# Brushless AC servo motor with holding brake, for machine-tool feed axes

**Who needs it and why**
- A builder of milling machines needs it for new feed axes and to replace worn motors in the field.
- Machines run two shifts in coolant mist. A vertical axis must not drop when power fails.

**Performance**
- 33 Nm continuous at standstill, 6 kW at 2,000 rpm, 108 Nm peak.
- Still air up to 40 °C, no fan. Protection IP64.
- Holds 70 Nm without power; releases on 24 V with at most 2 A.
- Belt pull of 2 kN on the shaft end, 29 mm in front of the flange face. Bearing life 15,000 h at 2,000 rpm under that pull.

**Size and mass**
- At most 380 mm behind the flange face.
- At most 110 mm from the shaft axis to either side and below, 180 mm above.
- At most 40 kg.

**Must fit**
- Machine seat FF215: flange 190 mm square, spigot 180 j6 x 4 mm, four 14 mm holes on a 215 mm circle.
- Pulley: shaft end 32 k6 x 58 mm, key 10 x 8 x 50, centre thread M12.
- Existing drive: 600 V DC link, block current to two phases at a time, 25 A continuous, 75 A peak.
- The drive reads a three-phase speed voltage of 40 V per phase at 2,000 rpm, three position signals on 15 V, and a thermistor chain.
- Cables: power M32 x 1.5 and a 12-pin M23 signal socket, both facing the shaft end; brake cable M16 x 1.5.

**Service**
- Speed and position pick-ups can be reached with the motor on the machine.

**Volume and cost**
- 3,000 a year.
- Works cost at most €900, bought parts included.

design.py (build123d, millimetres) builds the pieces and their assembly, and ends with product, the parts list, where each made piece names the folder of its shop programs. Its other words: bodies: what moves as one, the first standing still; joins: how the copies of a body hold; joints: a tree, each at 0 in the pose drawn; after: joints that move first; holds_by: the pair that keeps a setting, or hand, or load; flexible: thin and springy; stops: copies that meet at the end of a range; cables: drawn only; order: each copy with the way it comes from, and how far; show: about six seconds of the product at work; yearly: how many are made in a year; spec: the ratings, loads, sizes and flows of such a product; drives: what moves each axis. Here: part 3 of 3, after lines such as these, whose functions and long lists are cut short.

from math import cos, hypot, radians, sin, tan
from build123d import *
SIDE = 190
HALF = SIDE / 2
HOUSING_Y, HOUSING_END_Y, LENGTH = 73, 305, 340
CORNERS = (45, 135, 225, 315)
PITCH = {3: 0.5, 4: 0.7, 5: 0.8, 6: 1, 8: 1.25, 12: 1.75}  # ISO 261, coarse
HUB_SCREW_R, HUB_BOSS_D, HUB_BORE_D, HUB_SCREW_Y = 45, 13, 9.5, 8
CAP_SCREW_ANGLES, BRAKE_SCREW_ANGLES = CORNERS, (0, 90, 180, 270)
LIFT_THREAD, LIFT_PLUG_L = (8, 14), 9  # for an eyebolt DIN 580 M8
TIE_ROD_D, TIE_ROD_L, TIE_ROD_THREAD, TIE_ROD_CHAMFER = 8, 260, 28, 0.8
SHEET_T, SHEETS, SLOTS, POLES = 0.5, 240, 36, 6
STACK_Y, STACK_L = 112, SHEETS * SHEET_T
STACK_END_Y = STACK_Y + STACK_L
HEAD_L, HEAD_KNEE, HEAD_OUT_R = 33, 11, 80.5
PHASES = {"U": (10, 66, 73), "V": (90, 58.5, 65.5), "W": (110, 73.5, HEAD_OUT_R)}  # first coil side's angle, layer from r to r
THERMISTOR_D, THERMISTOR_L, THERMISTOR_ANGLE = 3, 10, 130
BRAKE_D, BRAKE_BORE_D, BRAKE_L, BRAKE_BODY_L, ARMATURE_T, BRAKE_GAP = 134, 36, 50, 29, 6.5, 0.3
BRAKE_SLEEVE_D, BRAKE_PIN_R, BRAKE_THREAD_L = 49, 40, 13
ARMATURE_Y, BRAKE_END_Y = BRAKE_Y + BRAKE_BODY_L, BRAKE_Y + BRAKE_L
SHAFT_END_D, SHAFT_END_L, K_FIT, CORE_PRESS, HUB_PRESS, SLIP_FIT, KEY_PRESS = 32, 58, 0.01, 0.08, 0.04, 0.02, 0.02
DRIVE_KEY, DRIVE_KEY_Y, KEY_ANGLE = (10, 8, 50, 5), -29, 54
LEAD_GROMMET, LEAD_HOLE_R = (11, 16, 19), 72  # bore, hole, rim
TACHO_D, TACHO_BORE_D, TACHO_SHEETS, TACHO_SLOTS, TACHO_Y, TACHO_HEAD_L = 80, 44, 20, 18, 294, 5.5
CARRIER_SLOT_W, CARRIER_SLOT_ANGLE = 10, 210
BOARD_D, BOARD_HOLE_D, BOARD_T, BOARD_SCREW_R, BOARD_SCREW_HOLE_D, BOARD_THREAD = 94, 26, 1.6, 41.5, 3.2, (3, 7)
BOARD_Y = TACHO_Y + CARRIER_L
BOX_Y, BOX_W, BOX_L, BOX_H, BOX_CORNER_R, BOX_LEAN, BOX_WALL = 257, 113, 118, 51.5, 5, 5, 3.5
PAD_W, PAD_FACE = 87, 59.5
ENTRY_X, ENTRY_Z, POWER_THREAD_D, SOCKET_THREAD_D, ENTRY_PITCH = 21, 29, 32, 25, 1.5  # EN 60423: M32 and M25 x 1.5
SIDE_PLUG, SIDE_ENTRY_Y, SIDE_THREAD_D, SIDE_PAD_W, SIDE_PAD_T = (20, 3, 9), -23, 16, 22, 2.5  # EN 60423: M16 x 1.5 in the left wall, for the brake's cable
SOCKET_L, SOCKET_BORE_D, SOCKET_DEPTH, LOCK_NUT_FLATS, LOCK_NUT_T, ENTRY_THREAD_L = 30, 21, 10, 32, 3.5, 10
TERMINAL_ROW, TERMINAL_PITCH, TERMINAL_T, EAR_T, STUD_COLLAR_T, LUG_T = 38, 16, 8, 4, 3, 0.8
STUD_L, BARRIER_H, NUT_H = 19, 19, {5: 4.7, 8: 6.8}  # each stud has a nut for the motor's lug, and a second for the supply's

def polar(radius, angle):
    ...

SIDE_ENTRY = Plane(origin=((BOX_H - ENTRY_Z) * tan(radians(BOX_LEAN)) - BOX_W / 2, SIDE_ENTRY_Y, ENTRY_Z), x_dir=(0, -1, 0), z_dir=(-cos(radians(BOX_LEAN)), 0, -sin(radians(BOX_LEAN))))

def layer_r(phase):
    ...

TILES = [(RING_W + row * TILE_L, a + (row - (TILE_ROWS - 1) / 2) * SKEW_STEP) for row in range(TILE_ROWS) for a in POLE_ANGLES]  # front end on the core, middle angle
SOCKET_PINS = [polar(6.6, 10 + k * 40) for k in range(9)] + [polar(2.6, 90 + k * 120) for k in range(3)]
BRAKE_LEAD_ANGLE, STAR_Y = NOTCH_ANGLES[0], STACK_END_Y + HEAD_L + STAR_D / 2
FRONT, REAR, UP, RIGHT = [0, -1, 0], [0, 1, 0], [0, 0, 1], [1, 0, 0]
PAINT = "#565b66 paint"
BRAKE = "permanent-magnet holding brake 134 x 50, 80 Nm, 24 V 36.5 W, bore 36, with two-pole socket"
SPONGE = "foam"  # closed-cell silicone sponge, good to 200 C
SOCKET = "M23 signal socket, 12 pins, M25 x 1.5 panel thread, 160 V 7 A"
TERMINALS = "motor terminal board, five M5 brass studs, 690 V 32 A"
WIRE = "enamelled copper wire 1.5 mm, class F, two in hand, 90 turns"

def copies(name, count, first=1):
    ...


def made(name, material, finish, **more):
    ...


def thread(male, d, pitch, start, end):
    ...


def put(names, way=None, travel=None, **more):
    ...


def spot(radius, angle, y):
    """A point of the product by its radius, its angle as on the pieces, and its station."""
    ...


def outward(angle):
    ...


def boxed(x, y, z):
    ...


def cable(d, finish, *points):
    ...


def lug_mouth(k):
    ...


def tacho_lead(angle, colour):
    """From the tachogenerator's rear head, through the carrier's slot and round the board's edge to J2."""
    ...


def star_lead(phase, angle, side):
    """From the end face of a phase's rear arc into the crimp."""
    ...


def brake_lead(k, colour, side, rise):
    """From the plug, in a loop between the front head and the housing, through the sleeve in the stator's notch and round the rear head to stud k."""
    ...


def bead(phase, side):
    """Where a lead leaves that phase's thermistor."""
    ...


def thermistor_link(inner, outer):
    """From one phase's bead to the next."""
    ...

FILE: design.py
def thermistor_lead(phase, side):
    """From the end of the three beads in series, over the head and up through the front of the grommet, to the socket."""
    return cable(1.2, "white rubber", (bead(phase, side), REAR), (spot(layer_r(phase) + 4, THERMISTOR_ANGLE - 6, STACK_END_Y + HEAD_L + 7), outward(THERMISTOR_ANGLE - 60)),
                 (spot(83.6 + side, 116, STACK_END_Y + HEAD_L), [-0.5, -1, 0.3]), (spot(83.6 + side, 109, BOX_Y), [-1, -0.4, 0.35]), (boxed(15, -7, side - 11.5), [-1, -0.5, 0.45]),
                 (boxed(6.5 + side, -8 + side, 0), UP), (boxed(6.5 + side, -8 + side, 7), UP), (boxed(ENTRY_X + side, ENTRY_THREAD_L - PAD_FACE, ENTRY_Z - 6), FRONT))


KEY_WAY = outward(90 + KEY_ANGLE)
BESIDE_HEAD_R = HEAD_OUT_R + 2.8
SOCKET_BACK = boxed(ENTRY_X, ENTRY_THREAD_L - PAD_FACE, ENTRY_Z)
PLUG_Y = BOARD_Y + BOARD_T + 3

product = {
    "name": "Brushless AC servo motor, 190 mm flange, 33 Nm, with holding brake",
    "yearly": 3000,
    "pieces": {
        **made("Housing", "aluminium 6063-T6", PAINT),
        **made("Drive-end shield", "aluminium A356", "#bfc1bd paint", inside=PAINT),  # light grey on the flange's face and in the dish, dark grey behind it
        **made("Rear shield", "aluminium A380", "aluminium"),
        **made("Rear cover", "aluminium A380", PAINT),
        **made("Terminal box", "aluminium A380", PAINT),
        **made("Lid", "aluminium A380", PAINT),
        **made("Cover gasket", SPONGE, "black rubber"),
        **made("Foot gasket", SPONGE, "black rubber"),
        **made("Lid gasket", SPONGE, "black rubber"),
        **made("Tie rod", "bolt steel 23MnB4", PAINT, threads=[thread(True, TIE_ROD_D, PITCH[TIE_ROD_D], (0, 0, -TIE_ROD_L), (0, 0, TIE_ROD_THREAD - TIE_ROD_L))]),
        **made("Rating plate", "aluminium 5052-H32", "aluminium"),
        **made("Stator lamination", "electrical steel M400-50A", "steel"),
        **made("Tacho lamination", "electrical steel M400-50A", "steel"),
        **made("Shaft", "steel C45", "steel"),
        **made("Rotor core", "steel C45", "steel"),
        **made("Balance ring", "stainless steel 304", "stainless steel"),
        **made("Bearing cap", "free-cutting steel 11SMnPb30", "zinc steel"),
        **made("Feedback hub", "free-cutting steel 11SMnPb30", "blackened steel"),
        **made("End disc", "alloy steel 42CrMo4", "blackened steel"),
        **made("Sensor carrier", "aluminium 6061-T6", "aluminium"),
        **made("Hall board", "FR4", "green"),
        "Winding U": {"bought": WIRE, "material": "copper", "finish": "copper", "grams": 1330},
        "Winding V": {"bought": WIRE, "material": "copper", "finish": "copper", "grams": 1330},
        "Winding W": {"bought": WIRE, "material": "copper", "finish": "copper", "grams": 1330},
        "Tacho winding": {"bought": "enamelled copper wire 0.28 mm, three phases of 600 turns in star", "material": "copper", "finish": "copper", "grams": 90},  # the drive reads one phase at a time against the star point
        "Slot liner": {"bought": "aramid slot liner 0.3 mm, class F", "material": "aramid paper", "finish": "#efe6c8 plastic", "grams": 1.6},
        "Slot wedge": {"bought": "glass-polyester slot wedge with lips, 5 x 5 x 130", "material": "glass polyester", "finish": "#c9b27c plastic", "grams": 2},
        "Tacho liner": {"bought": "aramid slot liner 0.2 mm, class F", "material": "aramid paper", "finish": "#efe6c8 plastic", "grams": 0.1},
        "Lead sleeve": {"bought": "glass-silk insulating sleeve 3 mm, class F", "material": "glass silk", "finish": "#efe6c8 plastic", "grams": 0.6},
        "Star point": {"bought": "closed-end crimp connector 10 mm2 in a glass sleeve", "material": "copper", "finish": "#efe6c8 plastic", "grams": 4},
        "Thermistor": {"bought": "bead of a triple PTC thermistor DIN 44082, 150 C", "finish": "blue plastic"},
        "Magnet tile": {"bought": "samarium-cobalt arc magnet R55 x R51 x 30, 53 degrees", "material": "samarium-cobalt", "finish": "#77787c paint", "grams": 49},
        "Tile pin": {"bought": "ISO2338 6x8", "material": "stainless steel 304", "finish": "stainless steel"},  # austenitic, so that it carries no flux
        "Brake dowel": {"bought": "ISO2338 5x20"},
        "Joint dowel": {"bought": "ISO2338 4x12"},
        "Bandage": {"bought": "glass-fibre banding tape with epoxy resin, 0.3 mm", "material": "glass epoxy", "finish": "#c8ad78 plastic", "grams": 25},
        "Tacho magnet": {"bought": "six-pole ring magnet 43 x 33 x 10, samarium-cobalt, with a flat in its bore on a pole border", "material": "samarium-cobalt", "finish": "#77787c paint", "grams": 49},
        "Position magnet": {"bought": "six-pole ring magnet 43 x 33 x 5, ferrite, poles on its face, with a flat in its bore on a pole border", "material": "ferrite", "finish": "#303032 plastic", "grams": 14},
        "Front bearing inner ring": {"bought": "deep-groove ball bearing 6307-2RS C3, 35 x 80 x 21", "finish": "steel", "grams": 130},
        "Front bearing outer ring": {"bought": "deep-groove ball bearing 6307-2RS C3, 35 x 80 x 21", "finish": "steel", "grams": 330},
        "Rear bearing inner ring": {"bought": "deep-groove ball bearing 6206-2RS C3, 30 x 62 x 16", "finish": "steel", "grams": 60},
        "Rear bearing outer ring": {"bought": "deep-groove ball bearing 6206-2RS C3, 30 x 62 x 16", "finish": "steel", "grams": 140},
        "Front circlip": {"bought": "circlip DIN 471 35 x 1.5", "material": "spring steel", "finish": "blackened steel", "flexible": True},
        "Rear circlip": {"bought": "circlip DIN 471 30 x 1.5", "material": "spring steel", "finish": "blackened steel", "flexible": True},
        "Gap shim": {"bought": "shim ring DIN 988 35 x 45 x 0.5", "material": "spring steel", "finish": "steel"},
        "Clip shim": {"bought": "shim ring DIN 988 35 x 45 x 0.4", "material": "spring steel", "finish": "steel"},
        "Wave spring": {"bought": "wave spring washer 61 x 52 for bearing preload, free height 4.5, 250 N", "material": "spring steel", "finish": "blackened steel", "grams": 4},
        "Shaft seal": {"bought": "radial shaft seal DIN 3760 B 35 x 47 x 7, FKM lip in a steel case", "material": "rubber FKM", "finish": "steel", "grams": 11},
        "Brake magnet": {"bought": BRAKE, "material": "steel", "finish": "zinc steel", "grams": 2450,
                         "threads": [thread(False, 5, PITCH[5], (*polar(HUB_SCREW_R, a), 0), (*polar(HUB_SCREW_R, a), BRAKE_THREAD_L)) for a in BRAKE_SCREW_ANGLES]},
        "Brake armature": {"bought": BRAKE, "material": "steel", "finish": "steel", "grams": 620},
        "Brake hub": {"bought": BRAKE, "material": "steel", "finish": "blackened steel", "grams": 690},
        "Brake socket": {"bought": BRAKE, "material": "PBT-GF30 V0", "finish": "black plastic", "grams": 6},
        "Brake plug": {"bought": "two-pole keyed plug with latch and crimp contacts, 5 A, 150 C", "material": "PBT-GF30 V0", "finish": "black plastic", "grams": 2},
        "Core key": {"bought": "parallel key DIN 6885 A 14 x 9 x 125", "material": "steel C45", "finish": "steel"},
        "Drive key": {"bought": "parallel key DIN 6885 A 10 x 8 x 50", "material": "steel C45", "finish": "steel"},
        "Brake key": {"bought": "parallel key DIN 6885 A 10 x 8 x 32", "material": "steel C45", "finish": "steel"},
        "Tail key": {"bought": "parallel key DIN 6885 A 5 x 5 x 16", "material": "steel C45", "finish": "steel"},
        "O-ring": {"bought": "ORING 178x2", "material": "rubber FKM"},
        "Bearing O-ring": {"bought": "ORING 62x2", "material": "rubber FKM"},
        "Entry O-ring": {"bought": "ORING 32x1.5", "material": "rubber NBR"},
        "Socket O-ring": {"bought": "ORING 25x1.5", "material": "rubber NBR"},
        "Sealing ring": {"bought": "bonded seal M5, 5.7 x 9 x 1, steel ring with an FKM lip", "material": "steel", "finish": "zinc steel"},
        "Box grommet": {"bought": "rubber grommet 24 x 29 x 4", "material": "silicone", "finish": "black rubber"},
        "Lead grommet": {"bought": "rubber grommet 11 x 16 x 4", "material": "silicone", "finish": "black rubber"},
        "Entry plug": {"bought": "domed blanking plug M32 x 1.5", "material": "PA6", "finish": PAINT, "grams": 9,
                       "threads": [thread(True, POWER_THREAD_D, ENTRY_PITCH, (0, 0, 0), (0, 0, -ENTRY_THREAD_L))]},
        "Side plug": {"bought": "domed blanking plug M16 x 1.5 with sealing lip", "material": "PA6", "finish": PAINT, "grams": 2,
                      "threads": [thread(True, SIDE_THREAD_D, ENTRY_PITCH, (0, 0, 0), (0, 0, -ENTRY_THREAD_L))]},
        "Sling label": {"bought": "self-adhesive polyester label 60 x 25, oil-proof, 150 C: lift by eyebolt and a sling under the rear", "material": "polyester", "finish": "#f2c200 plastic", "grams": 0.4},
        "Lifting plug": {"bought": "push-in protection plug for M8", "material": "PA6", "finish": PAINT, "grams": 0.5,
                         "threads": [thread(True, 8, PITCH[8], (0, 0, 0), (0, 0, -LIFT_PLUG_L))]},
        "Socket shell": {"bought": SOCKET, "material": "brass", "finish": "nickel", "grams": 55,
                         "threads": [thread(True, SOCKET_THREAD_D, ENTRY_PITCH, (0, 0, LOCK_NUT_T), (0, 0, -ENTRY_THREAD_L))]},
        "Socket nut": {"bought": SOCKET, "material": "brass", "finish": PAINT, "grams": 11, "threads": [thread(False, SOCKET_THREAD_D, ENTRY_PITCH, (0, 0, 0), (0, 0, LOCK_NUT_T))]},
        "Socket insert": {"bought": SOCKET, "material": "PBT-GF30 V0", "finish": "black plastic", "grams": 10},
        "Socket pin": {"bought": SOCKET, "material": "brass", "finish": "brass"},

        "Terminal board": {"bought": TERMINALS, "material": "bakelite", "finish": "#4a2f22 plastic", "grams": 25},
        "Terminal stud": {"bought": TERMINALS, "material": "brass", "finish": "brass", "threads": [thread(True, 5, PITCH[5], (0, 0, STUD_L), (0, 0, STUD_COLLAR_T))]},
        "Cable lug": {"bought": "ring cable lug DIN 46234 M5 for 6 mm2, tinned copper", "material": "copper", "finish": "zinc steel", "grams": 1.5},
        "Brake lug": {"bought": "ring cable lug DIN 46234 M5 for 1 mm2, tinned copper", "material": "copper", "finish": "zinc steel", "grams": 0.9},
        "Plate pin": {"bought": "round head grooved pin ISO 8746 2 x 5", "material": "stainless steel 304", "finish": "stainless steel"},
        "Cap screw": {"bought": "ISO4762 M5x30", "finish": "brass"},
        "Brake screw": {"bought": "ISO4762 M5x40", "finish": "brass"},
        "Cover screw": {"bought": "ISO4762 M5x16"},
        "Box screw": {"bought": "ISO4762 M5x14"},
        "Earth screw": {"bought": "ISO4762 M5x10"},
        "Clamp screw": {"bought": "ISO4762 M4x12"},
        "Terminal board screw": {"bought": "ISO4762 M4x10"},
        "Tail screw": {"bought": "ISO4762 M6x16"},
        "Lid screw": {"bought": "ISO7045 M4x16", "finish": PAINT},
        "Board screw": {"bought": "ISO7045 M3x6"},
        "Tie rod nut": {"bought": "ISO4032 M8", "finish": PAINT},
        "Terminal nut": {"bought": "ISO4032 M5", "finish": "brass"},
        "Terminal washer": {"bought": "ISO7089 M5", "finish": "brass"},
        "Wave washer": {"bought": "DIN137 M5"},
        "Toothed washer": {"bought": "serrated lock washer DIN 6798 A 5.3", "material": "spring steel", "finish": "zinc steel"},
        "Spring washer": {"bought": "conical spring washer DIN 6796 8, free height 2.6", "material": "spring steel", "finish": "blackened steel", "grams": 3},
        "Earth washer": {"bought": "ISO7089 M5"},
        "Clamp washer": {"bought": "ISO7089 M4"},
    },
    "bodies": {
        "frame": ["Housing-1"],
        "rotor": ["Shaft-1", "Drive key-1", "Brake key-1", "Tail key-1", "Core key-1", "Rotor core-1", *copies("Tile pin", len(TILES)), *copies("Magnet tile", len(TILES)), *copies("Balance ring", 2), "Bandage-1",
                  "Front circlip-1", "Clip shim-1", "Front bearing inner ring-1", "Gap shim-1", "Brake hub-1", "Rear bearing inner ring-1", "Rear circlip-1",
                  "Feedback hub-1", "Tacho magnet-1", "Position magnet-1", "End disc-1", "Tail screw-1"],
        "armature": ["Brake armature-1"],
    },
    "joins": [
        *[[f"Stator lamination-{k}", f"Stator lamination-{k + 1}", "weld"] for k in range(1, SHEETS)],  # TIG seams along the notches
        *[[name, "Housing-1", "press"] for name in copies("Stator lamination", SHEETS)],  # the housing is shrunk on at 150 C
        *[[name, "Housing-1", "press"] for name in copies("Joint dowel", 2)],
        *[[name, "Stator lamination-1", "glue"] for name in copies("Slot liner", SLOTS)],  # the varnish bonds each liner to the whole stack and to its winding
        *[[f"Slot wedge-{k}", f"Slot liner-{k}", "glue"] for k in range(1, SLOTS + 1)],
        *[[f"Thermistor-{k}", f"Winding {phase}-1", "glue"] for k, phase in enumerate(PHASES, 1)],
        ["Lead sleeve-1", "Stator lamination-1", "glue"],  # and to every other sheet, by the varnish
        *[[name, "Tacho lamination-1", "glue"] for name in copies("Tacho liner", TACHO_SLOTS)],
        ["Star point-1", "Winding U-1", "glue"],  # laced to the head, then varnished
        ["Rotor core-1", "Shaft-1", "press"],  # shrunk on at 300 C, before the magnets
        *[[name, "Rotor core-1", "press"] for name in copies("Tile pin", len(TILES))],
        *[[name, "Rotor core-1", "glue"] for name in copies("Magnet tile", len(TILES))],
        *[[name, "Rotor core-1", "glue"] for name in copies("Balance ring", 2)],
        ["Bandage-1", "Magnet tile-1", "glue"],  # its resin bonds it to every tile
        *[[name, "Shaft-1", "press"] for name in ("Drive key-1", "Brake key-1", "Tail key-1", "Core key-1", "Brake hub-1", "Front bearing inner ring-1", "Rear bearing inner ring-1")],
        ["Front bearing outer ring-1", "Drive-end shield-1", "press"],  # the shield is put on at 80 C
        *[[name, "Bearing cap-1", "press"] for name in copies("Brake dowel", 2)],
        ["Front circlip-1", "Shaft-1", "snap"],  # it springs into its groove and grips the floor
        ["Brake plug-1", "Brake socket-1", "snap"],
        ["Socket insert-1", "Socket shell-1", "press"],
        *[[name, "Socket insert-1", "press"] for name in copies("Socket pin", len(SOCKET_PINS))],
        ["Shaft seal-1", "Drive-end shield-1", "press"],
        *[[name, "Housing-1", "press"] for name in copies("Plate pin", 2)],
        ["Sling label-1", "Housing-1", "glue"],
        *[[name, "Feedback hub-1", "glue"] for name in ("Tacho magnet-1", "Position magnet-1")],
        *[[name, "Sensor carrier-1", "glue"] for name in copies("Tacho lamination", TACHO_SHEETS)],
        # Flange sealant, which parts again, keeps water out of the tie rods' ducts
        *[["Drive-end shield-1", name, "glue"] for name in ("Housing-1", *copies("Tie rod nut", 4))],
        # Thread lock that a key still undoes
        *[[name, seat, "glue"] for names, seat in ((["Tail screw-1"], "Shaft-1"), (copies("Cap screw", 4), "Bearing cap-1"), (copies("Brake screw", 4), "Brake magnet-1"),
                                                   (copies("Clamp screw", 3), "Rear shield-1"), (copies("Board screw", 3), "Sensor carrier-1")) for name in names],
    ],
    "joints": [
        {"name": "shaft", "type": "hinge", "on": "frame", "moves": "rotor", "at": [0, 0, HALF], "axis": FRONT, "after": {"brake": BRAKE_GAP}},
        {"name": "brake", "type": "slide", "on": "rotor", "moves": "armature", "at": [0, ARMATURE_Y, HALF], "axis": REAR, "range": [0, BRAKE_GAP],
         "holds_by": ["Brake armature-1", "Brake magnet-1"]},  # the magnet holds it shut; the coil cancels the field and a flat spring inside the brake opens it
    ],
    "stops": [
        {"joint": "brake", "at": 0, "between": ["Brake armature-1", "Brake magnet-1"]},
        {"joint": "brake", "at": BRAKE_GAP, "between": ["Brake armature-1", "Brake hub-1"]},
    ],
    # Torque: 4 x 90 turns x 0.68 T x 0.120 m x 0.055 m = 1.6 Nm/A, so 33 Nm at 20.5 A, and 335 V at 2,000 rpm.
    "drives": [
        {"joint": "shaft", "by": ["Winding U-1", "Magnet tile-1"], "rated": 33, "peak": 108, "speed": 2000 * 6, "brake": True},
    ],
    # Rails, all from the drive in its cabinet, which has the fuses and the brake's varistor, and whose stop button disables the bridge and cuts the brake's 24 V:
    #   600 V DC link, 20 A, 68 A peak: power entry, studs 3 to 5, leads of 4 mm2, phases U, V, W, star point on the rear head
    #   24 V, 1.5 A: side entry, studs 1 and 2, two PTFE leads of 0.75 mm2, keyed plug and socket, brake coil
    #   15 V, 60 mA: socket, nine-core feedback lead, J1 of the Hall board; three Hall signals and the tachogenerator's four wires go back in it
    #   thermistor input: socket, two leads, three PTC beads in series, one in each phase of the rear head
    #   protective earth: power entry, earth screw on its bare post, box, and on to the housing both by four bare stops on bare spot faces
    #   and by four screws on toothed washers; all these faces are machined and masked from the paint
    # The leads are laced to the winding heads, and the signal leads end in plugs at the board
    # Cables and their glands take the places of the two blanking plugs when the motor is installed.
    "cables": [
        cable(4.2, "black rubber", (spot(PHASES["U"][2], 77, BOX_Y - 5), [0.5, 0, 1]), (boxed(-7, -5, 2), [0.2, 0, 1]), lug_mouth(2)),
        cable(4.2, "blue rubber", (spot(PHASES["V"][2], 90, BOX_Y - 6), UP), (boxed(0, -6, 2), [0.1, 0, 1]), lug_mouth(3)),
        cable(4.2, "brown rubber", (spot(PHASES["W"][2], 102, BOX_Y + 4), [-0.8, -0.2, 0.7]), (boxed(8.5, 1, 2), UP), (boxed(17, 3, 25), [0.8, 0.2, 0.6]), lug_mouth(4)),
        star_lead("V", 245, -2.5),
        star_lead("U", 250, 0),
        star_lead("W", 245, 2.5),
        brake_lead(0, "red", 1, (-9.5, 3)),
        brake_lead(1, "blue", -1, (-7.5, 6.5)),
        thermistor_lead("V", -0.65),
        thermistor_link("V", "U"),
        thermistor_link("U", "W"),
        thermistor_lead("W", 0.65),
        cable(4.5, "grey rubber", (spot(BOARD_D / 2, 90, PLUG_Y), UP), (spot(LEAD_HOLE_R, 90, HOUSING_END_Y - 3), FRONT), (spot(LEAD_HOLE_R, 90, HOUSING_END_Y - 15), FRONT), (boxed(2, 7.5, 1), UP),
              (boxed(4, 7.5, 28), UP), (boxed(8, -10, 45), [0.2, -1, 0]), (SOCKET_BACK, FRONT)),
        *[tacho_lead(CARRIER_SLOT_ANGLE + turn, colour) for turn, colour in ((-3.6, "yellow"), (-1.2, "green"), (1.2, "red"), (3.6, "black"))],
    ],
    "order": [
        put("Housing-1"),
        put("Joint dowel-1", FRONT, 15),
        put("Joint dowel-2", REAR, 15),
        {"group": "stator", "steps": [
            put("Stator lamination-1"),
            *[put(name, REAR, 5) for name in copies("Stator lamination", SHEETS - 1, 2)],
            put(copies("Slot liner", SLOTS), REAR, STACK_L + 20),
            put(copies("Slot wedge", SLOTS), REAR, STACK_L + 20),  # the inserter pushes each in together with its coil
            *[put(f"Winding {phase}-1", in_place="wound") for phase in "WUV"],
            put("Star point-1", REAR, 15),
            put(copies("Thermistor", 3), REAR, 15),
            put("Lead sleeve-1", outward(BRAKE_LEAD_ANGLE), 10)]},  # with the brake's leads in it
        put("@stator", FRONT, 210),  # on a mandrel that is keyed to a notch and to the housing's dowel, within a degree
        {"group": "rotor", "steps": [
            put("Shaft-1"),
            put("Core key-1", KEY_WAY, 20),
            put("Rotor core-1", FRONT, 310),
            put("Balance ring-1", FRONT, 180),
            *[put(name, outward(KEY_ANGLE + 90 + a - 180 / POLES), 15) for name, (_, a) in zip(copies("Tile pin", len(TILES)), TILES)],
            # The tiles are bonded unmagnetised; the banded rotor is magnetised in a fixture that takes its keyway
            *[put(name, outward(KEY_ANGLE + 90 + a), 20) for name, (_, a) in zip(copies("Magnet tile", len(TILES)), TILES)],
            put("Balance ring-2", REAR, 100),
            put("Bandage-1", in_place="wound"),
            put(["Brake key-1", "Tail key-1"], KEY_WAY, 40),
            put(["Brake hub-1", "Brake armature-1", "Brake magnet-1", "Brake socket-1"], FRONT, 160),  # the hub at 100 C, against its collar
            # The gap shim is picked on a gauge, from the heights of brake and cap and from the bearing loaded as the wave spring loads it,
            # for an air gap of 0.3 to 0.35. A feeler checks the gap before the shield goes on; thrust into the motor widens it to 0.55 at most.
            put("Gap shim-1", FRONT, 100),
            {"group": "cap", "steps": [put("Bearing cap-1"), put(copies("Brake dowel", 2), FRONT, 25)]},
            put("@cap", FRONT, 110),
            put(["Front bearing inner ring-1", "Front bearing outer ring-1"], FRONT, 100),
            put("Clip shim-1", FRONT, 80),  # the thickest that lets the circlip in
            put("Front circlip-1", FRONT, 80),
            put(["Rear bearing inner ring-1", "Rear bearing outer ring-1"], REAR, 70),
            put("Rear circlip-1", REAR, 50),
            put("Drive-end shield-1", FRONT, 150),  # the closed brake holds magnet, cap and dowels in line with the keyway
            put(copies("Sealing ring", 8), FRONT, 20),
            put(copies("Cap screw", 4) + copies("Brake screw", 4), FRONT, 60),
            put("Shaft seal-1", FRONT, 80),
            put("O-ring-1", REAR, 250),
            put("Brake plug-1", REAR, 12)]},  # on the stator's leads, when the rotor is 40 mm short of home; their loop then folds up beside the head
        put("@rotor", FRONT, 260),
        put("Wave spring-1", REAR, 50),
        {"group": "rear shield", "steps": [put("Rear shield-1"), put("Lead grommet-1", REAR, 30), put("O-ring-2", FRONT, 50), put("Bearing O-ring-1", FRONT, 20)]},
        put("@rear shield", REAR, 70),
        put(copies("Spring washer", 4), REAR, 15),
        put(copies("Tie rod", 4), REAR, TIE_ROD_L + 10),
        *[put(name, path=[[0, -14, 0], [45 * v for v in outward(a)]]) for name, a in zip(copies("Tie rod nut", 4), CORNERS)],
        {"group": "feedback rotor", "steps": [put("Feedback hub-1"), put("Tacho magnet-1", FRONT, 25), put("Position magnet-1", REAR, 15)]},
        put("@feedback rotor", REAR, 40),
        put("End disc-1", REAR, 10),
        put("Tail screw-1", REAR, 25),
        {"group": "feedback stator", "steps": [
            put("Sensor carrier-1"),
            *[put(name, FRONT, 20) for name in copies("Tacho lamination", TACHO_SHEETS)[::-1]],
            put(copies("Tacho liner", TACHO_SLOTS), FRONT, 20),
            put("Tacho winding-1", in_place="wound"),
            put("Hall board-1", REAR, 10),
            put(copies("Board screw", 3), REAR, 15)]},
        put("@feedback stator", REAR, 50),
        put(copies("Clamp washer", 3), REAR, 30),
        put(copies("Clamp screw", 3), REAR, 40),
        put("Foot gasket-1", UP, 10),
        {"group": "box", "steps": [
            put("Terminal box-1"),
            put("Box grommet-1", UP, 60),
            put(["Entry O-ring-1", "Socket O-ring-1"], FRONT, 10),
            put(["Socket shell-1", "Socket nut-1", "Socket insert-1", *copies("Socket pin", len(SOCKET_PINS))], FRONT, 20),
            put("Entry plug-1", FRONT, 20),
            put("Side plug-1", SIDE_ENTRY.z_dir, 20)]},
        put("@box", UP, 20),
        put(copies("Toothed washer", 4), UP, 55),
        put(copies("Box screw", 4), UP, 70),
        put(["Terminal board-1", *copies("Terminal stud", 5)], UP, 50),
        put(copies("Terminal board screw", 2), UP, 55),
        put(copies("Brake lug", 2) + copies("Cable lug", 3) + ["Earth washer-1"], UP, 50),
        *[put(copies(name, 5, first), UP, 45) for first in (1, 6) for name in ("Terminal washer", "Wave washer", "Terminal nut")],
        put("Wave washer-11", UP, 45),
        put("Earth screw-1", UP, 55),
        put("Lid gasket-1", UP, 10),
        put("Lid-1", UP, 15),
        put(copies("Lid screw", 4), UP, 25),
        put("Cover gasket-1", REAR, 35),
        put("Rear cover-1", REAR, 40),
        put(copies("Sealing ring", 4, 9), REAR, 25),
        put(copies("Cover screw", 4), REAR, 40),
        put("Rating plate-1", RIGHT, 10),
        put(copies("Plate pin", 2), RIGHT, 10),
        put("Lifting plug-1", UP, 15),
        put("Sling label-1", UP, 10),
        put("Drive key-1", KEY_WAY, 20),
    ],
    "show": [
        {"move": {"brake": BRAKE_GAP}, "seconds": 0.5},
        {"move": {"shaft": 1080}, "seconds": 2.5},
        {"move": {"shaft": 900}, "seconds": 0.8},
        {"move": {"shaft": 0}, "seconds": 2},
        {"move": {"brake": 0}, "seconds": 0.5},
    ],
    "spec": {
        "grams": 35500,
        "size": [SIDE, SHAFT_END_L + LENGTH, 255],
        "volts": 600, "watts": 6000, "ip": 64,
        "mates": [["Drive-end shield-1", "PCD 215"], ["Shaft-1", "M12"]],
        "loads": [{"on": "Shaft-1", "newtons": 2000, "way": [0, 0, -1], "at": [0, DRIVE_KEY_Y, HALF]}, {"joint": "shaft", "newton_metres": 108}],
    },
}
